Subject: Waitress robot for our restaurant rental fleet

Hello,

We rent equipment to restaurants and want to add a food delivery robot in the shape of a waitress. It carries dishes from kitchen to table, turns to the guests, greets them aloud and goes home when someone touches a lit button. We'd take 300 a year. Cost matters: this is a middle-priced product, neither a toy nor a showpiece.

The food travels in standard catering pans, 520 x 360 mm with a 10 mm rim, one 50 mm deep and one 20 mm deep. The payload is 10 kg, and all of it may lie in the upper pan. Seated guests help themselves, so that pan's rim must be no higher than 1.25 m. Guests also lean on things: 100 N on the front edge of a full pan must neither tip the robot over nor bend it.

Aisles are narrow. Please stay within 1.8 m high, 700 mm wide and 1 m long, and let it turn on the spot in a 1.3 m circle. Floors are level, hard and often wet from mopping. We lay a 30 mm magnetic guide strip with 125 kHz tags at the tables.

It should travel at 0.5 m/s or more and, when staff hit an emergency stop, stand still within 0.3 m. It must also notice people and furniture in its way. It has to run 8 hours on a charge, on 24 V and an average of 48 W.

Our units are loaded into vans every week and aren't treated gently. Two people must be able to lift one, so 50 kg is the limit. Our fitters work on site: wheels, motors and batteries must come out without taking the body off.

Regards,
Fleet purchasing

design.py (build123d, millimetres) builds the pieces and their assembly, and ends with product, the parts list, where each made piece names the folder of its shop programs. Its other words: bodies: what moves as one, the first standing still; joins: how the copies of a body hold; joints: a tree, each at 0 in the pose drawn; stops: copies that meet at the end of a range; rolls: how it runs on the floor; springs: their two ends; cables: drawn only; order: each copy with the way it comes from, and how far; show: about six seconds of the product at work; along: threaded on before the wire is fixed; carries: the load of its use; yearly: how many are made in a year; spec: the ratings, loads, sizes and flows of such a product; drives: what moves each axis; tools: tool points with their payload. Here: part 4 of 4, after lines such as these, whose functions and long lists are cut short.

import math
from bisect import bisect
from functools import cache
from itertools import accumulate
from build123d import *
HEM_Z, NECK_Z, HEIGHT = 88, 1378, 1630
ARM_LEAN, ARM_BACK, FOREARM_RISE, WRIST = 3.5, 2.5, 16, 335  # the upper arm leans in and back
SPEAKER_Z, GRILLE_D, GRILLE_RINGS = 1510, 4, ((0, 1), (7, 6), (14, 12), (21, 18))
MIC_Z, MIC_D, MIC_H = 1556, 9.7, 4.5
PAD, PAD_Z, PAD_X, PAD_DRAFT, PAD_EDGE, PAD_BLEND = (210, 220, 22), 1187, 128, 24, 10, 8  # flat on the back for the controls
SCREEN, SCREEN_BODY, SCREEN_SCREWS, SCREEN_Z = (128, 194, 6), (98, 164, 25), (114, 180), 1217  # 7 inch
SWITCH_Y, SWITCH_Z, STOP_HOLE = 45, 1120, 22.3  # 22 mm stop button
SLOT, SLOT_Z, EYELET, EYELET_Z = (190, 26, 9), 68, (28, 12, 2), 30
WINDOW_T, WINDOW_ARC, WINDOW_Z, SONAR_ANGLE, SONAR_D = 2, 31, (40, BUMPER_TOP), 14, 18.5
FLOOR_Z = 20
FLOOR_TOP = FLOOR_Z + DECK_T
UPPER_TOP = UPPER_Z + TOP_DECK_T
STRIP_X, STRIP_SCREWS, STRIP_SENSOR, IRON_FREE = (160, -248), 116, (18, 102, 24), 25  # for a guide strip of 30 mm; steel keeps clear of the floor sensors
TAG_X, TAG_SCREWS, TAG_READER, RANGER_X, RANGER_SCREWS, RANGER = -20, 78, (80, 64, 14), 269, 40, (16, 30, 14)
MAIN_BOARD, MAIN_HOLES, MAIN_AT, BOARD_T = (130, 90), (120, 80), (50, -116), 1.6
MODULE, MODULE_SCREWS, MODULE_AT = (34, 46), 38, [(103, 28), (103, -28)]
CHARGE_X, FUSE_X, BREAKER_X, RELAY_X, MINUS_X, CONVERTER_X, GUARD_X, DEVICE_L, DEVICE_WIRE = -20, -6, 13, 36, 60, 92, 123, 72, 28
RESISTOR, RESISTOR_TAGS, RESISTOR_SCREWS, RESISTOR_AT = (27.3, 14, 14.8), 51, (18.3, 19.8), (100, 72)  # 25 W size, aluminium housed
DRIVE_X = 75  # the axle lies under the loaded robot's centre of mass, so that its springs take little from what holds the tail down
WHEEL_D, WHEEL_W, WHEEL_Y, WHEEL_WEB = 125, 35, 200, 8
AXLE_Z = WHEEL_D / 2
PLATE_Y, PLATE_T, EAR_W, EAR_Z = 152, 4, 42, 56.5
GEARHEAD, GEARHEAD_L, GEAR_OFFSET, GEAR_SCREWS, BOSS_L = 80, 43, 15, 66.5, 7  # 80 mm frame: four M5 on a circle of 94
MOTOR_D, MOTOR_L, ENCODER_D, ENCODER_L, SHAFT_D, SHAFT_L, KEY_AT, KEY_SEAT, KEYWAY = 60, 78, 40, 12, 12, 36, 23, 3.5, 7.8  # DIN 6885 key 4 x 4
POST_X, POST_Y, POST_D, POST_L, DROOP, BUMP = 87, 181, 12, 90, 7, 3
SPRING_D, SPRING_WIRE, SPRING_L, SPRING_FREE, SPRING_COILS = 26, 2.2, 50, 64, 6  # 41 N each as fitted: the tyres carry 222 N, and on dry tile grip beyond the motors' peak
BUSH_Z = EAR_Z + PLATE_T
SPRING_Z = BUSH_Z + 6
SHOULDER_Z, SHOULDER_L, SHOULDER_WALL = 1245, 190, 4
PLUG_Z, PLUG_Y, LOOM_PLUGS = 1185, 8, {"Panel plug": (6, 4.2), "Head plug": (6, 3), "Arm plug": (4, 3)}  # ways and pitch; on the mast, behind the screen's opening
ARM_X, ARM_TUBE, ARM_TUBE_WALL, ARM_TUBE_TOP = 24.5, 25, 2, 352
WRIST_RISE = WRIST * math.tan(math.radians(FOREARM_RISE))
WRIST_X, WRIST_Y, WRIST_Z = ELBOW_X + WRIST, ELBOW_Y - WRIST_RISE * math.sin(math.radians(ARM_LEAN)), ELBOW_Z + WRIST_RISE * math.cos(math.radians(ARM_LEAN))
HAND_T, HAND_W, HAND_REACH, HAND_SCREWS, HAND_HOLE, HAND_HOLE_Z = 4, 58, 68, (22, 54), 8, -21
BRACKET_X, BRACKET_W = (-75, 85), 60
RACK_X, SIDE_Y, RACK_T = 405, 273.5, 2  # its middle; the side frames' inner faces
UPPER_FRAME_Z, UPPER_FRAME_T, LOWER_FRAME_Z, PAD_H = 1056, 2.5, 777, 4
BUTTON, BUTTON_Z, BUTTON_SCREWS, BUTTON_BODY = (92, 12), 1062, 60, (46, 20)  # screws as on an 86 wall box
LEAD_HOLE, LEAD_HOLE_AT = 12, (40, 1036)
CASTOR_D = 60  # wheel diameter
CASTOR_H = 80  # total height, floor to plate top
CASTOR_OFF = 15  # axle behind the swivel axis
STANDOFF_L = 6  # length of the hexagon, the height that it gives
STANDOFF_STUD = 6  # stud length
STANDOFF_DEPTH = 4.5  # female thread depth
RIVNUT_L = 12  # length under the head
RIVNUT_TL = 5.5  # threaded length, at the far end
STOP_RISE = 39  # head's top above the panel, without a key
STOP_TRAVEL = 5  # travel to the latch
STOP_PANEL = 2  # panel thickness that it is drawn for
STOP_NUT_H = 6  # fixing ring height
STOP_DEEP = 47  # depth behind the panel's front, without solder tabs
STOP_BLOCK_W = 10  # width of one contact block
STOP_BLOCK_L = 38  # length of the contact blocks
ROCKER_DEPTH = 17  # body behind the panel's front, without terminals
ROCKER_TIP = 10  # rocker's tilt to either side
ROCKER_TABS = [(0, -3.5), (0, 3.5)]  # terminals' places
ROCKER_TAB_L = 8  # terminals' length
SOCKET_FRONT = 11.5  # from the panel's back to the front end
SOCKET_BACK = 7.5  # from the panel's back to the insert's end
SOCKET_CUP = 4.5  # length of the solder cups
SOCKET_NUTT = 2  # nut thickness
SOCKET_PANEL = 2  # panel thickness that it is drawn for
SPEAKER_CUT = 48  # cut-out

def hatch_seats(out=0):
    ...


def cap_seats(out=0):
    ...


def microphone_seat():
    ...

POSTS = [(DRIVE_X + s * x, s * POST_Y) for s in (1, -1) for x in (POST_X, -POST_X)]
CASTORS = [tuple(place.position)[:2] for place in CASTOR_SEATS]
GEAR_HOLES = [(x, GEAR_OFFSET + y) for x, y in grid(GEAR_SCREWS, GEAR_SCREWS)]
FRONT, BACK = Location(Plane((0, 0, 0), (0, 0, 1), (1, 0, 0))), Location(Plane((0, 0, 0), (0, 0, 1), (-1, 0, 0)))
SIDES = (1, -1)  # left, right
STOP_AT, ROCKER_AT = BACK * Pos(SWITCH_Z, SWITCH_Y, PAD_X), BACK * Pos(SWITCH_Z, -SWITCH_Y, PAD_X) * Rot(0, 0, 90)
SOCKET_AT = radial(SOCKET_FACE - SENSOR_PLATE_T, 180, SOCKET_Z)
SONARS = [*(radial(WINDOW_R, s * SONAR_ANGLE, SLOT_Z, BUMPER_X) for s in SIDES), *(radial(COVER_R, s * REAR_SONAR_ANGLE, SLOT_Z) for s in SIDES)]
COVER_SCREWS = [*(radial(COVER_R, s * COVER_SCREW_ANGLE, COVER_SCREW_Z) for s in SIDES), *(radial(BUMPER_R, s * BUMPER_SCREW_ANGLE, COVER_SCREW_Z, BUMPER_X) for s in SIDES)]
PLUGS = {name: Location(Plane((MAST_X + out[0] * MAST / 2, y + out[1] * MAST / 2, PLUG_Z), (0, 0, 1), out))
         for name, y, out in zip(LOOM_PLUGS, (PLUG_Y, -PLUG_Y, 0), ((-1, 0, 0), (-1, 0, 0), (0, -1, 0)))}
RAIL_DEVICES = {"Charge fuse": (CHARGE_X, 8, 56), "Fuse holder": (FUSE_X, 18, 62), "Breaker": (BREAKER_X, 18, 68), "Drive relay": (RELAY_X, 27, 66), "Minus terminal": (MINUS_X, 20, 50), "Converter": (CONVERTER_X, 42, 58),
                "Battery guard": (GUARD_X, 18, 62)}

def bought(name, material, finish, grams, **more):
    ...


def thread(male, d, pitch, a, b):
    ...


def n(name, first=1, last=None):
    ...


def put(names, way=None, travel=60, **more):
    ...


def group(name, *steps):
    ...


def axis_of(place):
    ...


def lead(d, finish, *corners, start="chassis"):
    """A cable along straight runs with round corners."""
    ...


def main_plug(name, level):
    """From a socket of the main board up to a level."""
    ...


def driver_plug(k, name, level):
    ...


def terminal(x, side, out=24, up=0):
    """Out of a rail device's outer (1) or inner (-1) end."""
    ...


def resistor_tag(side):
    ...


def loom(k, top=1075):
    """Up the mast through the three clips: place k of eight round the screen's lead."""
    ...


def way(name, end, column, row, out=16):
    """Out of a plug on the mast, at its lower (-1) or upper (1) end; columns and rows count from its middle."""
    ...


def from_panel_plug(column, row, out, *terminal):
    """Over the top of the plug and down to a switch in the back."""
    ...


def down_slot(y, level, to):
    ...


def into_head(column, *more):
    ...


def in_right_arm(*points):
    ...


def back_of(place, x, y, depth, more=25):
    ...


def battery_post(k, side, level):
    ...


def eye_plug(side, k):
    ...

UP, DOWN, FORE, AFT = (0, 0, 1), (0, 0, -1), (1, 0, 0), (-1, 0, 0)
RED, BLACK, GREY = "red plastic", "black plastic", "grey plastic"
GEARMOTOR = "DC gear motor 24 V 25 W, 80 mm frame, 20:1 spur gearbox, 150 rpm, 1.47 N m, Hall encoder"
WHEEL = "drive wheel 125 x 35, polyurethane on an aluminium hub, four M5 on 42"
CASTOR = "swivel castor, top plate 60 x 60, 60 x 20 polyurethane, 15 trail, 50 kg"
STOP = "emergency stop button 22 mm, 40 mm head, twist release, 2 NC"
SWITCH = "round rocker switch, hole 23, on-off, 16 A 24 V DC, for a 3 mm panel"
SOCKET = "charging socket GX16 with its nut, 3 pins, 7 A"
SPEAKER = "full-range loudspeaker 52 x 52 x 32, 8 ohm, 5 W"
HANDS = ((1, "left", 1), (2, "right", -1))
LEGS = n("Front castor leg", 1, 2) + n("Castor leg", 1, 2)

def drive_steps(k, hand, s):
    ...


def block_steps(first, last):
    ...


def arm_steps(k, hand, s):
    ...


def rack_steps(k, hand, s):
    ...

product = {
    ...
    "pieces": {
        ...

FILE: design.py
        "Scarf": bought("polyester neckerchief 500 x 500", "fabric", "#6d45b0 fabric", 20),
        "Gearmotor": bought(GEARMOTOR, "aluminium", "black paint", 1500, threads=[thread(False, 5, 0.8, (x, y, 0), (x, y, -14)) for x, y in GEAR_HOLES]),
        "Gearmotor shaft": bought(GEARMOTOR, "steel", "bright steel", 60),
        "Wheel hub": bought(WHEEL, "aluminium", "aluminium", 250),
        "Tyre": bought(WHEEL, "polyurethane rubber", "#c8641e rubber", 170),
        "Key": bought("parallel key DIN6885 A 4 x 4 x 20, steel C45", "steel C45", "bright steel", 2.4),
        "Circlip": bought("shaft circlip DIN 471 20 x 1.2, groove 19 x 1.3", "spring steel", "blackened spring steel", 1.3),
        "Ball bush": bought("linear ball bush 12 x 21 x 57, double, centre flange, 657 N", "bearing steel", "ground steel", 114),
        "Castor plate": bought(CASTOR, "zinc steel", "zinc steel", 86),
        "Castor fork": bought(CASTOR, "zinc steel", "zinc steel", 102),
        "Castor wheel": bought(CASTOR, "polyurethane rubber", "grey", 48),
        "Battery": bought("sealed deep-cycle lead-acid battery 12 V 22 Ah, 181 x 77 x 167", "ABS", BLACK, 6400),
        "Strip sensor": bought("magnetic guide sensor, 8 points, 12 V 0.4 W, serial", "ABS", BLACK, 70),
        "Tag reader": bought("floor tag reader 125 kHz, 12 V 0.8 W, serial", "ABS", GREY, 70),
        "Infrared sensor": bought("infrared distance sensor 100 to 800 mm, 5 V 0.15 W", "ABS", BLACK, 6),
        "Ultrasonic sensor": bought("ultrasonic range sensor 40 kHz, 0.03 to 3 m, 5 V 0.1 W", "ABS", "dark grey plastic", 12),
        "Voice module": bought("voice player module 5 V 3 W with microphone input, serial", "FR4", "blue plastic", 12),
        "Radio receiver": bought("remote-control receiver module 2.4 GHz, 5 V 0.2 W, serial", "FR4", "blue plastic", 10),
        "Rail": bought("top-hat rail EN 60715 35 x 7.5, 175 long", "zinc steel", "zinc steel", 60),
        "Charge fuse": bought("rail fuse terminal with clip and blocking diode, 5 A", "PA6", GREY, 25),
        "Fuse holder": bought("rail fuse holder with clip, fuse 10 x 38, 15 A", "PA6", "white plastic", 60),
        "Breaker": bought("rail circuit breaker with clip, DC, C10", "PA6", "white plastic", 110),
        "Drive relay": bought("rail relay with clip, coil 12 V 0.5 W, changeover contact 16 A 30 V DC", "PA6", "blue plastic", 70),
        "Brake resistor": bought("aluminium-housed resistor 3.9 ohm, 25 W", "aluminium", "gold anodised aluminium", 14),
        "Foam pad": bought("self-adhesive foam pad 30 x 20 x 6", "foam", "black foam", 0.5),
        "Strap screw": bought("knurled thumb screw M5 x 10, high type, head 20, steel", "zinc steel", "zinc steel", 16, threads=[thread(True, 5, 0.8, (0, 0, 0), (0, 0, -10))]),
        "Heat pad": bought("self-adhesive thermal gap pad 15 x 15 x 7, 6 W/m K", "silicone", "grey rubber", 4.5),
        "Minus terminal": bought("rail distribution terminal with clip, 6 ways, 32 A", "PA6", "blue plastic", 45),
        "Converter": bought("rail DC-DC converter with clip, 18 to 36 V in, 12 V 2.5 A out", "PC", GREY, 130),
        "Battery guard": bought("rail low-voltage disconnect with clip, 24 V 16 A, off at 21.6 V, on at 24.6 V, own draw 2 mA", "PA6", GREY, 70),
        "Panel plug": bought("keyed in-line plug and socket with latch, 6 ways at 4.2, 13 A, on an adhesive base", "pa6", "white plastic", 8),
        "Head plug": bought("keyed in-line plug and socket with latch, 6 ways at 3, 5 A, on an adhesive base", "pa6", BLACK, 3),
        "Arm plug": bought("keyed in-line plug and socket with latch, 4 ways at 3, 5 A, on an adhesive base", "pa6", BLACK, 2),
        "Screen": bought("touch screen 7 inch, 12 V 4 W, serial, panel mounting", "ABS", BLACK, 420),
        "Return button": bought("lit touch button, wall plate 92 x 92, 12 V 0.3 W", "acrylic", BLACK, 90, threads=[thread(False, 4, 0.7, (s * BUTTON_SCREWS / 2, 0, 0), (s * BUTTON_SCREWS / 2, 0, 8)) for s in SIDES]),
        "Microphone": bought("electret microphone for the voice module, 9.7 mm, with lead", "aluminium", "aluminium", 0.7),
        "Stop button": bought(STOP, "pa6", BLACK, 14, threads=[thread(True, 22, 1.5, (0, 0, -13), (0, 0, -0.5))]),
        "Stop button head": bought(STOP, "pa6", RED, 14),
        "Stop button nut": bought(STOP, "pa6", GREY, 4, threads=[thread(False, 22, 1.5, (0, 0, -STOP_PANEL - STOP_NUT_H), (0, 0, -STOP_PANEL))]),
        "Stop button contacts": bought(STOP, "pa6", GREY, 28),
        "Main switch": bought(SWITCH, "pa6", BLACK, 6),
        "Main switch rocker": bought(SWITCH, "pc", BLACK, 2.5),
        "Charging socket": bought(SOCKET, "zinc alloy, nickel plated", "nickel", 12.2, threads=[thread(True, 16, 1, (0, 0, 0), (0, 0, SOCKET_FRONT))]),
        "Socket nut": bought(SOCKET, "brass, nickel plated", "nickel", 1.4, threads=[thread(False, 16, 1, (0, 0, SOCKET_PANEL), (0, 0, SOCKET_PANEL + SOCKET_NUTT))]),
        "Speaker": bought(SPEAKER, "zinc steel", "zinc steel", 67),
        "Speaker magnet": bought(SPEAKER, "hard ferrite", "black ferrite", 37),
        "Speaker cone": bought(SPEAKER, "paper", "black paper", 1.4, flexible=True),
        "Speaker terminals": bought(SPEAKER, "tinned brass on fibre board", "tin", 0.4),
        "Standoff": bought("male-female hexagon standoff M3 x 6 + 6, 5.5 across flats, brass", "brass", "brass", 1.4,
                           threads=[thread(True, 3, 0.5, (0, 0, -0.75), (0, 0, -STANDOFF_STUD)), thread(False, 3, 0.5, (0, 0, STANDOFF_L), (0, 0, STANDOFF_L - STANDOFF_DEPTH))]),
        "Rivet nut": bought("blind rivet nut M5, flat head, sheet 0.5-3, steel", "zinc steel", "zinc steel", 2, threads=[thread(False, 5, 0.8, (0, 0, RIVNUT_TL - RIVNUT_L), (0, 0, -RIVNUT_L))]),
        "Loom clip": bought("nylon P-clip 15 mm, 12 wide, M5, black", "pa6", BLACK, 1.6),
        "Wrist grommet": bought("push-in rubber grommet for an 8 mm hole, 8 x 4, 4 mm panel", "rubber", "black rubber", 0.4),
        "Rack grommet": bought("push-in rubber grommet for a 12 mm hole, 12 x 8, 2 mm panel", "rubber", "black rubber", 0.9),
        "Eye spacer": bought("nylon spacer sleeve M3 x 2", "pa6", BLACK, 0.1),
    },
    "bodies": {
        "chassis": ["Floor deck-1"],
        **{f"{hand} drive": [*n("Drive plate", k), *n("Ball bush", 2 * k - 1, 2 * k), *n("Bush screw", 8 * k - 7, 8 * k), *n("Bearing housing", k), *n("Housing screw", 4 * k - 3, 4 * k),
                             *n("Bearing outer ring", 2 * k - 1, 2 * k), *n("Bearing spacer", k), *n("Gearmotor", k), *n("Motor screw", 4 * k - 3, 4 * k)] for k, hand, _ in HANDS},
        **{f"{hand} wheel": [*n("Axle", k), *n("Bearing inner ring", 2 * k - 1, 2 * k), *n("Circlip", k), *n("Gearmotor shaft", k), *n("Key", k), *n("Wheel hub", k), *n("Tyre", k),
                             *n("Wheel screw", 4 * k - 3, 4 * k)] for k, hand, _ in HANDS},
        **{f"castor fork {k}": n("Castor fork", k) for k in range(1, 5)},
        **{f"castor wheel {k}": n("Castor wheel", k) for k in range(1, 5)},
        "stop head": ["Stop button head-1"],
        "rocker": ["Main switch rocker-1"],
    },
    "joins": [
        *([leg, "Middle deck-1", "weld"] for leg in LEGS),  # MIG fillets
        ["Mast-1", "Mast foot-1", "weld"], ["Shoulder bar-1", "Mast-1", "weld"], ["Neck tube-1", "Shoulder bar-1", "weld"],
        *([nut, "Mast-1", "crimp"] for nut in n("Rivet nut", 1, 3)),  # set after coating; the folded collars are not drawn
        *([f"Castor nut-{k}", LEGS[(k - 1) // 4], "press"] for k in range(1, 17)),
        *([nut, sheet, "press"] for sheet, nuts in (("Middle deck-1", n("Deck nut", 1, 6) + n("Ring pin", 1, 2)), ("Sensor plate-1", n("Sensor nut", 1, 2)), ("Lower pan frame-1", n("Rack nut", 1, 4))) for nut in nuts),
        *([part, f"Side frame-{k}", "press"] for k in (1, 2) for part in n("Box spacer", 6 * k - 5, 6 * k) + n("Pilot pin", 2 * k - 1, 2 * k)),
        *([f"{name}-1", "Mast-1", "glue"] for name in LOOM_PLUGS),
        *([pad, "Battery strap-1", "glue"] for pad in n("Foam pad", 1, 2)), *([pad, "Middle deck-1", "glue"] for pad in n("Heat pad", 1, 2)),
        *([battery, "Battery box-1", "rests"] for battery in n("Battery", 1, 2)),  # with play for their cases' tolerance; the strap's foam presses them down
        *([f"{a}-{k}", f"{b}-{k}", "weld"] for k in (1, 2) for a, b in (("Forearm tube", "Upper arm tube"), ("Arm stub", "Upper arm tube"), ("Hand plate", "Forearm tube"))),
        *([f"Bearing inner ring-{b}", f"Axle-{(b + 1) // 2}", "press"] for b in range(1, 5)),
        *([f"Circlip-{k}", f"Axle-{k}", "snap"] for k in (1, 2)),
        *([f"Key-{k}", f"Gearmotor shaft-{k}", "press"] for k in (1, 2)),
        *([f"Buffer-{k}", f"Post-{k}", "press"] for k in range(1, 5)),
        *([f"{name}-1", "Rail-1", "clamp"] for name in RAIL_DEVICES),
        ["Dress front-1", "Dress back-1", "glue"], ["Head front-1", "Head back-1", "glue"],  # methacrylate adhesive
        *([strip, f"{body} {side}-1", "glue"] for body in ("Dress", "Head") for strip in n(f"{body} strip", 1, 2) for side in ("front", "back")),
        *([strip, f"{hand.capitalize()} arm {side}-1", "glue"] for k, hand, _ in HANDS for strip in n("Upper arm strip", 2 * k - 1, 2 * k) + n("Forearm strip", 2 * k - 1, 2 * k) for side in ("outer", "inner")),
        *([part, "Head front-1", "glue"] for part in ("Visor-1", "Left temple-1", "Right temple-1")),  # transfer tape on the ledge: the visor is peeled off to reach the eyes
        *([part, "Base cover-1", "glue"] for part in n("Cover lug", 1, 4) + n("Ultrasonic sensor", 3, 4)),
        *([part, f"Dress {side}-1", "glue"] for part in ("Hem ring-1", "Neck plate-1") for side in ("front", "back")),
        *(["Neck plate-2", f"Head {side}-1", "glue"] for side in ("front", "back")),
        *([f"{hand.capitalize()} arm outer-1", f"{hand.capitalize()} arm inner-1", "glue"] for _, hand, _ in HANDS),
        *([f"{former}-{k}", other, "glue"] for k, hand, _ in HANDS for former, tube in (("Upper former", "Upper arm tube"), ("Wrist former", "Forearm tube"))
          for other in (f"{tube}-{k}", f"{hand.capitalize()} arm outer-1", f"{hand.capitalize()} arm inner-1")),
        ["Sensor window-1", "Bumper-1", "glue"], *([sensor, "Sensor window-1", "glue"] for sensor in n("Ultrasonic sensor", 1, 2)), ["Microphone-1", "Head cap-1", "glue"],
        *([f"Lug insert-{k}", f"Cover lug-{k}", "press"] for k in range(1, 5)),  # all inserts are knurled and melted in
        *([insert, plate, "press"] for plate, inserts in (("Guide plate-1", n("Reader insert", 1, 2)), ("Reader plate-1", n("Reader insert", 3, 4)), ("Hem ring-1", n("Ring insert", 1, 4))) for insert in inserts),
        *([f"Block insert-{k}", f"Screw block-{k}", "press"] for k in range(1, 11)),
        *([f"Screw block-{k}", "Dress back-1" if k < 9 else "Head back-1", "glue"] for k in range(1, 11)),
        *([insert, "Neck plate-2", "press"] for insert in n("Collar insert", 1, 3)),
        ["Main switch-1", "Dress back-1", "snap"], ["Wrist grommet-1", "Hand plate-2", "snap"], ["Rack grommet-1", "Side frame-2", "snap"],
        *([pad, "Upper pan frame-1", "glue"] for pad in n("Pan pad", 1, 6)),
        *(["Upper pan-1", pad, "rests"] for pad in n("Pan pad", 1, 6)), ["Lower pan-1", "Lower pan frame-1", "rests"],
    ],
    "joints": [
        *({"name": f"{hand} springing", "type": "slide", "on": "chassis", "moves": f"{hand} drive", "at": [DRIVE_X, s * POST_Y, BUSH_Z], "axis": UP, "range": [-DROOP, BUMP]} for _, hand, s in HANDS),  # it droops only into a dip
        *({"name": f"{hand} wheel", "type": "hinge", "on": f"{hand} drive", "moves": f"{hand} wheel", "at": [DRIVE_X, s * WHEEL_Y, AXLE_Z], "axis": [0, 1, 0]} for _, hand, s in HANDS),
        *({"name": f"castor swivel {k}", "type": "hinge", "on": "chassis", "moves": f"castor fork {k}", "at": [x, y, CASTOR_H], "axis": UP} for k, (x, y) in enumerate(CASTORS, 1)),
        *({"name": f"castor wheel {k}", "type": "hinge", "on": f"castor fork {k}", "moves": f"castor wheel {k}", "at": [x - CASTOR_OFF, y, CASTOR_D / 2], "axis": [0, 1, 0]} for k, (x, y) in enumerate(CASTORS, 1)),
        {"name": "stop button", "type": "slide", "on": "chassis", "moves": "stop head", "at": [-PAD_X - STOP_RISE, SWITCH_Y, SWITCH_Z], "axis": FORE, "range": [0, STOP_TRAVEL]},
        {"name": "main switch", "type": "hinge", "on": "chassis", "moves": "rocker", "at": list(ROCKER_AT.position), "axis": list(-Plane(ROCKER_AT).x_dir), "range": [0, 2 * ROCKER_TIP]},
    ],
    "stops": [{"joint": f"{hand} springing", "at": end, "between": [f"Ball bush-{2 * k}", f"{stop}-{2 * k}"]} for k, hand, _ in HANDS for end, stop in ((-DROOP, "Buffer"), (BUMP, "Spring cap"))],
    "springs": [{"copy": f"Spring-{k}", "from": ["left drive" if y > 0 else "right drive", [x, y, SPRING_Z]], "to": ["chassis", [x, y, SPRING_Z + SPRING_L]]} for k, (x, y) in enumerate(POSTS, 1)],
    "drives": [{"joint": f"{hand} wheel", "by": [f"Gearmotor-{k}", f"Gearmotor shaft-{k}"], "rated": 1.47, "peak": 3.5, "speed": 900, "brake": False} for k, hand, _ in HANDS],
    "rolls": {"along": FORE, "wheels": [*([f"{hand} wheel", f"Tyre-{k}"] for k, hand, _ in HANDS), *([f"castor wheel {k}", f"Castor wheel-{k}"] for k in range(1, 5))]},
    "tools": [{"on": "Upper pan-1", "at": [RACK_X, 0, UPPER_FRAME_Z + UPPER_FRAME_T + PAD_H], "payload_kg": 10}],
    "carries": [{"on": ["Upper pan-1", "Lower pan-1"], "newtons": 100}],
    "spec": {"grams": 50000, "size": [None, None, HEIGHT], "volts": 24, "watts": 48, "run_hours": 8},
    # Rails. 24 V, 10 A: two batteries in series, fuse 15 A, breaker C10, battery guard, main switch; then the converter, and through the drive relay both driver boards (3.5 A each at most, on bridges of 6 A).
    # The guard lies ahead of the main switch, so it stays closed while the robot is off, and a part-used robot starts again. The breaker is opened only for storage.
    # 12 V, 2.5 A: converter to main board, and from it to strip sensors, tag reader, screen, button, eyes and the relay's coil. 5 V, 1 A and 3.3 V, 0.3 A: regulators on the main board.
    # The main board measures the 24 V before and behind the relay: it shows the charge, goes home at 23 V and finds a welded contact. At 21.6 V the guard cuts everything off.
    # Each motor and its encoder plug into their driver board, and that into the main board, to which it reports its current and its faults; a fault on either side stops both.
    # The controller runs at 0.6 m/s at most (0.2 backward), gathers speed at 0.3 m/s2 and brakes at 1.0 at most. It takes 2 A that last without gain of speed for a contact, and stops.
    # Voice module, receiver, encoders, the driver boards' relays, the infrared sensor and the four ultrasonic sensors (two ahead, two behind) run on 5 V from the main board.
    # Loudspeaker and microphone plug into the voice module. Back panel, head and right arm each part from the loom at a plug on the mast.
    # The stop button's first contact lies in the relay's coil circuit. The relay, dropping out, takes both drivers off the batteries and lays them on the brake resistor,
    # which the motors feed through the bridges' diodes. Below about 0.3 m/s a relay on each driver board drops and shorts its motor, and it stays so without power;
    # to push the robot faster than a creep, the motors' plugs are pulled. Level floors need no holding brake.
    # The button's second contact, switching on, a reset of the controller and its watchdog each clear a latch on the main board,
    # which holds the coil and the bridges' inputs off until a new start is given on screen or remote.
    # The charger (outside, 220 V) feeds the batteries through a 5 A fuse and a diode, so the socket's pins are dead; its third pin tells the main board not to drive.
    # Each battery's two leads part at a keyed two-pole plug, so that it can be lifted out.
    # Power leads are 1.5 mm2. Plugs, ferrules, ties and the batteries' ring lugs and boots are not drawn
    "cables": [
        lead(3.2, BLACK, *battery_post(0, -1, 215), *battery_post(1, 1, 215)[::-1]),
        lead(3.2, RED, *battery_post(0, 1, 250), (-60, 188, 290), *terminal(FUSE_X, 1)[::-1]),
        lead(3.2, BLACK, *battery_post(1, -1, 225), (-190, 112, 255), (-70, 200, 255), (20, 205, 270), *terminal(MINUS_X - 5, 1, 36)[::-1]),
        lead(3.2, RED, *terminal(FUSE_X, -1, 26, -10), *terminal(BREAKER_X, -1, 26, 10)[::-1]),
        lead(3.2, RED, *terminal(BREAKER_X, 1, 46), *terminal(GUARD_X + 4, 1, 46)[::-1]),
        lead(3.2, RED, *terminal(GUARD_X - 4, 1, 24, 8), (GUARD_X - 4, 188, 378), (-4, 30, 378), *loom(3), *way("Panel plug", -1, -1, 0.5)[::-1]),
        lead(3.2, RED, *terminal(CONVERTER_X + 8, 1, 24, 8), (CONVERTER_X + 8, 188, 372), (4, 34, 372), *loom(0), *way("Panel plug", -1, -1, -0.5)[::-1]),
        *(lead(3.2, RED, *from_panel_plug(-1, row, out, *back_of(ROCKER_AT, *tab, ROCKER_DEPTH + ROCKER_TAB_L))) for tab, row, out in zip(ROCKER_TABS, (0.5, -0.5), (14, 22))),
        lead(3.2, RED, *terminal(CONVERTER_X + 8, 1, 36, 4), *terminal(RELAY_X, 1, 36, 4)[::-1]),
        lead(3.2, BLACK, *terminal(MINUS_X + 4, 1, 20, -6), *terminal(CONVERTER_X - 2, 1, 20, -6)[::-1]),
        lead(2, BLACK, *terminal(MINUS_X, 1, 30, -12), *terminal(GUARD_X, 1, 30, -12)[::-1]),
        *(lead(3.2, colour, *terminal(x, -1, out, up), (-70 + out, 92 - out, UPPER_TOP + DEVICE_WIRE + up), (-70 + out, s * 140 + shift, 230 + up),
               *((px, py + shift, pz) for px, py, pz in driver_plug(k - 1, "supply", 200)))
          for (k, _, s), up in zip(HANDS, (-6, -12)) for colour, x, out, shift in ((RED, RELAY_X + 4, 16, 2), (BLACK, MINUS_X - 4, 22, -2))),
        lead(4, GREY, *terminal(CONVERTER_X, -1, 24, 8), (CONVERTER_X, 60, 358), (70, -45, 358), *main_plug("supply", 358)[::-1]),
        lead(2, RED, *terminal(CONVERTER_X + 13, 1, 14, 8), (CONVERTER_X + 13, 178, 360), (112, 60, 360), (112, 40, 342), (112, -100, 342), *main_plug("volts", 342)[::-1]),

        lead(2, RED, *terminal(RELAY_X + 11, -1, 18, 14), (RELAY_X + 11, 60, 352), (108, 36, 352), (112, -100, 352), *main_plug("volts", 352)[::-1]),
        lead(3.2, GREY, *main_plug("stop", 352), (-12, -30, 366), *loom(2), *way("Panel plug", -1, 0.5, 0.5)[::-1]),
        lead(2, RED, *terminal(RELAY_X - 8, -1, 16, 12), (5, 25, 356), *loom(1), *way("Panel plug", -1, 0.5, -0.5)[::-1]),
        *(lead(2, RED, *from_panel_plug(column, row, 14 - 8 * row, *back_of(STOP_AT, row * STOP_BLOCK_W, (column - 0.5) * (STOP_BLOCK_L - 10), STOP_DEEP))) for column in (0, 1) for row in (0.5, -0.5)),
        lead(2, BLACK, *terminal(RELAY_X - 2, -1, 16, 12), (60, 25, 340), (60, -40, 340), *main_plug("stop", 340)[::-1]),
        *(lead(3.2, colour, *back_of(SOCKET_AT, u, -2, SOCKET_BACK + SOCKET_CUP, 11)[::-1], (-242, -u, 130), (-242, y, 130), (-50, y, 130), (-6, y * 0.5, 130), (-6, y * 0.5, 250), (-62, y * 0.5, 265),
               (-62, 56, 345), *terminal(x, -1, 34, 5)[::-1]) for colour, u, y, x in ((RED, -3, 102, CHARGE_X), (BLACK, 3, -102, MINUS_X))),
        lead(3.2, RED, *terminal(CHARGE_X, 1, 24, 8), *terminal(FUSE_X + 6, 1, 24, 8)[::-1]),
        lead(3.2, BLACK, *terminal(RELAY_X + 10, -1, 20, -20), resistor_tag(-1)),
        lead(3.2, BLACK, resistor_tag(1), (164, RESISTOR_AT[1], UPPER_TOP + 10), (164, 184, UPPER_TOP + 10), *terminal(MINUS_X + 4, 1, 20, -18)[::-1]),
        lead(2, GREY, *back_of(SOCKET_AT, 0, 4, SOCKET_BACK + SOCKET_CUP, 7)[::-1], (-246, 0, 138), (-246, -102, 138), (-45, -102, 138), (20, -56, 138), (20, -56, 240), *down_slot(-48, 328, 260)[::-1],
             *main_plug("charger", 328)[::-1]),
        *(lead(4.5, GREY, *main_plug(f"{hand} drive", level), (-64, -150, level), (-64, y, 250), *driver_plug(k - 1, "signal", 215)) for (k, hand, _), y, level in zip(HANDS, (120, -170), (332, 340))),
        *(lead(d, colour, *((DRIVE_X, s * (PLATE_Y - GEARHEAD_L - MOTOR_L + y), up) for up in (AXLE_Z + GEAR_OFFSET + z, 134)), (DRIVE_X + 45, s * lane, 134), (DRIVE_X + 45, s * lane, level),
               (-50, s * (lane + 14), level), (-70, s * outer, level), *driver_plug(k - 1, plug, level), start=f"{hand} drive")
          for k, hand, s in HANDS for d, colour, plug, y, z, lane, outer, level in ((4.5, BLACK, "motor", 12, MOTOR_D / 2, 38, 112, 194), (3.5, GREY, "encoder", -6, ENCODER_D / 2, 26, 124, 186))),
        lead(4, BLACK, *main_plug("front strip", 372), *down_slot(2, 372, 120), (STRIP_X[0], 2, 85), (STRIP_X[0], 2, FLOOR_Z + STRIP_SENSOR[2])),
        lead(4, BLACK, *main_plug("rear strip", 366), *down_slot(-18, 366, 225), (30, -50, 225), (30, -50, 122), (-45, -102, 122), (STRIP_X[1], -102, 122), (STRIP_X[1], -24, 106),
             (STRIP_X[1], -24, FLOOR_Z + STRIP_SENSOR[2])),
        lead(4, BLACK, *main_plug("tag", 348), *down_slot(-8, 348, 212), (TAG_X + 25, -8, 212), (TAG_X + 25, -8, FLOOR_Z + TAG_READER[2])),
        *(lead(3, BLACK, *main_plug("tail", level), *down_slot(s * 32, level, 232), (8, s * 58, 232), (8, s * 58, 114), (-45, s * 102, 114), (-255, s * 102, 114),
               *(tuple((place * Pos(0, up, -17)).position) for up in (114 - SLOT_Z, SONAR_D / 2))) for place, s, level in zip(SONARS[2:], SIDES, (356, 326))),
        *(lead(3, BLACK, *main_plug("bumper", level), *down_slot(y, level, 130), (150, y * 0.6, 80), (232, y * 0.6, SLOT_Z), *back_of(place, 0, 0, 22, 14)) for place, y, level in zip(SONARS, (44, -44), (342, 334))),
        lead(3, BLACK, *main_plug("bumper", 338), *down_slot(18, 338, 92), (RANGER_X - 4, 12, 92), (RANGER_X - 4, 12, FLOOR_TOP + RANGER[2])),
        *(lead(3.5, GREY, *main_plug(name, 328), (x - 13, y, 328), (x - 13, y, UPPER_TOP + STANDOFF_L + BOARD_T + 7)) for name, (x, y) in zip(("voice", "radio"), MODULE_AT)),
        lead(4.5, GREY, *main_plug("screen", 366), (-6, -45, 381), *loom(8, 1090), (-50, -7, 1150), *back_of(BACK * Pos(SCREEN_Z, 0, PAD_X), -20, 0, SCREEN_BODY[2])),
        lead(3, GREY, *main_plug("button", 372), (4, -38, 390), *loom(6), (2, -25, 1110), *way("Arm plug", -1, 0, 0)[::-1]),
        # laid into the arm before its shell is closed; the bare end passes both grommets to the button's terminals
        lead(3, GREY, *way("Arm plug", 1, 0, 0), (ARM_X, -120, 1215), (ARM_X, -140, SHOULDER_Z - 14), (ARM_X, -186, SHOULDER_Z - 14),
             *in_right_arm((-32, 300), (-33, -4), (-14, -33), (WRIST - 30, WRIST_RISE - 21 - 8.6)), (WRIST_X - 6, -WRIST_Y, WRIST_Z + HAND_HOLE_Z), (WRIST_X + 30, -WRIST_Y, WRIST_Z + HAND_HOLE_Z),
             (RACK_X + LEAD_HOLE_AT[0], -WRIST_Y, LEAD_HOLE_AT[1]), (RACK_X + LEAD_HOLE_AT[0], -SIDE_Y - 14, LEAD_HOLE_AT[1]), (RACK_X + BUTTON_BODY[0] / 2, -SIDE_Y - 14, BUTTON_Z - 10)),
        lead(3, GREY, *main_plug("eyes", 346), (-12, -36, 386), *loom(5), *way("Head plug", -1, -1, 0)[::-1]),
        lead(3, GREY, *into_head(-1, (-5, -40, 1440), (60, -42, 1456), (110, -54, 1452), *eye_plug(-1, 0))),
        lead(3, GREY, *eye_plug(-1, 1)[::-1], *eye_plug(1, 0)),
        lead(3, GREY, (MODULE_AT[0][0] + 13, MODULE_AT[0][1] + 3, UPPER_TOP + STANDOFF_L + BOARD_T + 7), (MODULE_AT[0][0] + 13, MODULE_AT[0][1] + 3, 390), (-10, 34, 390), *loom(4), *way("Head plug", -1, 1, 0)[::-1]),
        lead(3, GREY, *into_head(1, (-10, 38, 1450), (-20, 38, 1478), (BRACKET_X[0] + 19, 0, 1472), (BRACKET_X[0] + 19, 0, SPEAKER_Z - SPEAKER_CUT / 2 + 1))),
        lead(2, GREY, (MODULE_AT[0][0] + 13, MODULE_AT[0][1] - 3, UPPER_TOP + STANDOFF_L + BOARD_T + 7), (MODULE_AT[0][0] + 13, MODULE_AT[0][1] - 3, 396), (60, -30, 396), (6, -28, 396), *loom(7),
             *way("Head plug", -1, 0, 0)[::-1]),
        lead(2, GREY, *into_head(0, (-36, 40, 1455), (-36, 36, 1535), *back_of(BACK * microphone_seat(), 0, 0, MIC_H))),
    ],
    "order": [
        put(["Floor deck-1"]), put(n("Post", 1, 4) + n("Pillar", 1, 2) + n("Pillar", 8, 9), UP), put(n("Nose skid", 2, 3), DOWN, 30),
        put(n("Post screw", 1, 4) + n("Pillar screw", 1, 2) + n("Nose screw", 2, 3), DOWN, 40), put(n("Buffer", 1, 4), UP, 140),
        group("guide", put(["Guide plate-1"]), put(n("Reader insert", 1, 2), UP, 20), put(["Strip sensor-1"], UP), put(n("Strip screw", 1, 2), UP)),
        group("reader", put(["Reader plate-1"]), put(n("Reader insert", 3, 4), UP, 20), put(["Tag reader-1"], UP), put(n("Strip screw", 5, 6), UP)),
        group("tail", put(["Sensor plate-1"]), put(n("Sensor nut", 1, 2), DOWN, 20), put(["Strip sensor-2"], UP, 90), put(n("Strip screw", 3, 4), UP, 90)),
        group("nose", put(["Nose plate-1"]), put(["Infrared sensor-1"], UP), put(n("Sensor screw", 1, 2), UP), put(["Pillar-7"], UP), put(["Nose skid-1"], DOWN, 30), put(["Nose screw-1"], DOWN, 40)),
        put(["@guide"], DOWN), put(["@reader"], DOWN), put(["@tail"], DOWN, 90), put(n("Reader screw", 1, 8) + n("Plate screw", 1, 4), DOWN, 30), put(["@nose"], UP, 160), put(n("Reader screw", 9, 10), DOWN, 30),
        *(step for hand in HANDS for step in drive_steps(*hand)),
        put(n("Spring", 1, 4), UP, 100), put(n("Spring cap", 1, 4), UP, 100), put(n("Post screw", 5, 8), UP, 60),  # the posts' lower screws are tightened now, as the bushes have lined them up
        *(group(f"lug {k}", put(n("Cover lug", k)), put(n("Lug insert", k), DOWN, 20)) for k in range(1, 5)),
        group("cover", put(["Base cover-1"]), *(put([f"@lug {k}"], DOWN, 30) for k in range(1, 5))),
        put(["@cover"], UP, 150), put(n("Lug screw", 1, 4), DOWN, 30), *(put(n("Cover screw", k), axis_of(COVER_SCREWS[k - 1]), 40) for k in (1, 2)),
        put(["Charging socket-1"], path=[[30, 0, 0], [0, 0, 100]]), put(["Socket nut-1"], AFT, 30), *(put(n("Ultrasonic sensor", k), axis_of(SONARS[k - 1]), 40) for k in (3, 4)),
        *(group(f"leg {k}", put([leg]), put(n("Castor nut", 4 * k - 3, 4 * k), UP, 90)) for k, leg in enumerate(LEGS, 1)),
        group("middle deck", put(["Middle deck-1"]), put(n("Deck nut", 1, 6) + n("Ring pin", 1, 2), DOWN, 20), *(put([f"@leg {k}"], DOWN) for k in range(1, 5)),
              *(put(n("Castor plate", k) + n("Castor fork", k) + n("Castor wheel", k), DOWN, 90) for k in range(1, 5)),
              put(n("Castor screw", 1, 16), DOWN, 90), put(n("Pillar", 3, 6), UP), put(n("Pillar screw", 3, 6), DOWN, 170)),
        put(["@middle deck"], UP, 170), put(n("Pillar screw", 7, 8) + n("Nose screw", 4, 6), UP, 160), put(["Battery box-1"], UP, 280), put(n("Battery screw", 1, 4), UP, 150),
        put(["Battery-1"], UP, 280), put(["Battery-2"], UP, 280), group("strap", put(["Battery strap-1"]), put(n("Foam pad", 1, 2), DOWN)), put(["@strap"], UP, 150), put(n("Strap screw", 1, 2), UP, 150),
        put(n("Standoff", 1, 8) + n("Heat pad", 1, 2), UP, 150), put(n("Driver board", 1, 2), UP, 150), put(n("Board screw", 1, 8), UP, 150),
        put(["Top deck-1"], UP), put(n("Pillar screw", 9, 12), UP), put(n("Standoff", 9, 16) + ["Rail-1", "Brake resistor-1"], UP), put(["Main board-1", "Voice module-1", "Radio receiver-1"], UP),
        put(n("Board screw", 9, 16) + n("Rail screw", 1, 2) + n("Resistor screw", 1, 2), UP), *(put([f"{name}-1"], FORE, 320) for name in RAIL_DEVICES),
        group("mast", put(["Mast foot-1"]), put(["Mast-1"], UP), put(["Shoulder bar-1"], UP), put(["Neck tube-1"], UP), put(n("Rivet nut", 1, 3), AFT), put(n("Loom clip", 1, 3), AFT),
              put(n("Clip screw", 1, 3), AFT), *(put([f"{name}-1"], axis_of(place), 120) for name, place in PLUGS.items())),
        put(["@mast"], UP, 120), put(n("Mast screw", 1, 4), UP, 120),
        group("bumper", put(["Bumper-1"]), put(["Sensor window-1"], AFT, 70), put(["Window screw-1"], FORE, 30), put(["Window nut-1"], AFT, 70),
              *(put(n("Ultrasonic sensor", k), axis_of(SONARS[k - 1]), 40) for k in (1, 2))),
        put(["@bumper"], FORE, 80), *(put(n("Cover screw", k), axis_of(COVER_SCREWS[k - 1]), 40) for k in (3, 4)),
        group("hem", put(["Hem ring-1"]), put(n("Ring insert", 1, 4), DOWN, 20)),
        group("dress", put(["Dress back-1"]), *block_steps(1, 8), put(n("Dress strip", 1, 2), FORE),  # the switches are wired to their plug before the front goes on
              put(["Stop button-1", "Stop button head-1"], AFT, 220), put(["Stop button nut-1"], FORE, 150), put(["Stop button contacts-1"], FORE, 150), put(["Main switch-1", "Main switch rocker-1"], AFT, 240),
              put(["@hem"], FORE, 340), put(["Neck plate-1"], FORE, 380), put(["Dress front-1"], FORE, 340)),
        put(["@dress"], UP, 1400), put(n("Ring screw", 1, 4), DOWN, 170),  # straight up from below, with the robot on its stand
        *(step for hand in HANDS for step in arm_steps(*hand)),
        put(["Wrist grommet-1"], FORE, 20), put(n("Shoulder screw", 1, 6), AFT, 350),
        group("head back", put(["Head back-1"]), *block_steps(9, 10), put(n("Head strip", 1, 2), FORE)),
        group("head", put(["Neck plate-2"]), put(n("Collar insert", 1, 3), UP, 20), put(["Head collar-1"], UP, 20), put(n("Collar screw", 1, 3), UP, 100), put(["Head bracket-1"], UP, 20),
              put(n("Bracket screw", 1, 2), UP, 120), put(["Speaker-1", "Speaker magnet-1", "Speaker cone-1", "Speaker terminals-1"], AFT), put(n("Speaker screw", 1, 4), AFT, 40),
              put(n("Speaker nut", 1, 4), FORE, 50),
              put(n("Standoff", 17, 20), FORE, 30), put(n("Eye nut", 1, 4), path=[[-10, 0, 0], [0, 0, 120]]), put(n("Eye board", 1, 2), FORE, 30), put(n("Eye spacer", 1, 4), FORE, 30), put(n("Eye", 1, 2), FORE, 30), put(n("Eye screw", 1, 4), FORE, 30),
              put(["@head back"], AFT, 120), put(["Head front-1"], FORE, 180), put(["Visor-1"], FORE, 180), put(["Left temple-1"], (0, 1, 0)), put(["Right temple-1"], (0, -1, 0))),
        put(["@head"], UP, 120), put(n("Set screw", 1, 2), AFT, 160), group("cap", put(["Head cap-1"]), put(["Microphone-1"], axis_of(BACK * microphone_seat()), 20)), put(["@cap"], AFT, 80),
        *(put(n("Cap screw", k), axis_of(BACK * p), 80) for k, p in enumerate(cap_seats(), 1)),
        put(["Screen-1"], AFT, 240), put(n("Screen screw", 1, 4), AFT, 220),  # after the three plugs are joined through its opening
        put(["Upper pan frame-1"], path=[[0, 0, 10], [300, 0, 0]]), put(n("Hand screw", 1, 4) + n("Pan pad", 1, 6), UP, 80), put(n("Hand nut", 1, 4), path=[[0, 0, -14], [120, 0, 0]]),
        group("button", put(["Button box-1"]), put(["Return button-1"], (0, -1, 0), 40), put(n("Button screw", 1, 2), (0, 1, 0), 50)),
        *(step for hand in HANDS for step in rack_steps(*hand)),
        group("lower frame", put(["Lower pan frame-1"]), *(put(n("Rack nut", 2 * k - 1, 2 * k), path=[[0, -s * 12, 0], [0, 0, 40]]) for k, _, s in HANDS)),
        put(["@lower frame"], path=[[0, 0, -40], [400, 0, 0]]), put(n("Rack screw", 1, 2), (0, 1, 0)), put(n("Rack screw", 3, 4), (0, -1, 0)),
        put(["Lower pan-1"], path=[[0, 0, 40], [400, 0, 0]]), put(["Upper pan-1"], path=[[0, 0, 30], [420, 0, 0]]),
        put(["Hatch-1"], AFT, 200), *(put(n("Hatch screw", k), axis_of(BACK * p), 150) for k, p in enumerate(hatch_seats(), 1)), put(["Scarf-1"], in_place="tied"),
    ],
    "show": [{"move": {"roll": 700}, "seconds": 2.5}, {"light": True, "seconds": 1}, {"move": {"left springing": BUMP, "right springing": BUMP}, "seconds": 0.4},
             {"move": {"left springing": 0, "right springing": 0}, "seconds": 0.4}, {"move": {"roll": 1400}, "seconds": 2.5}],
}
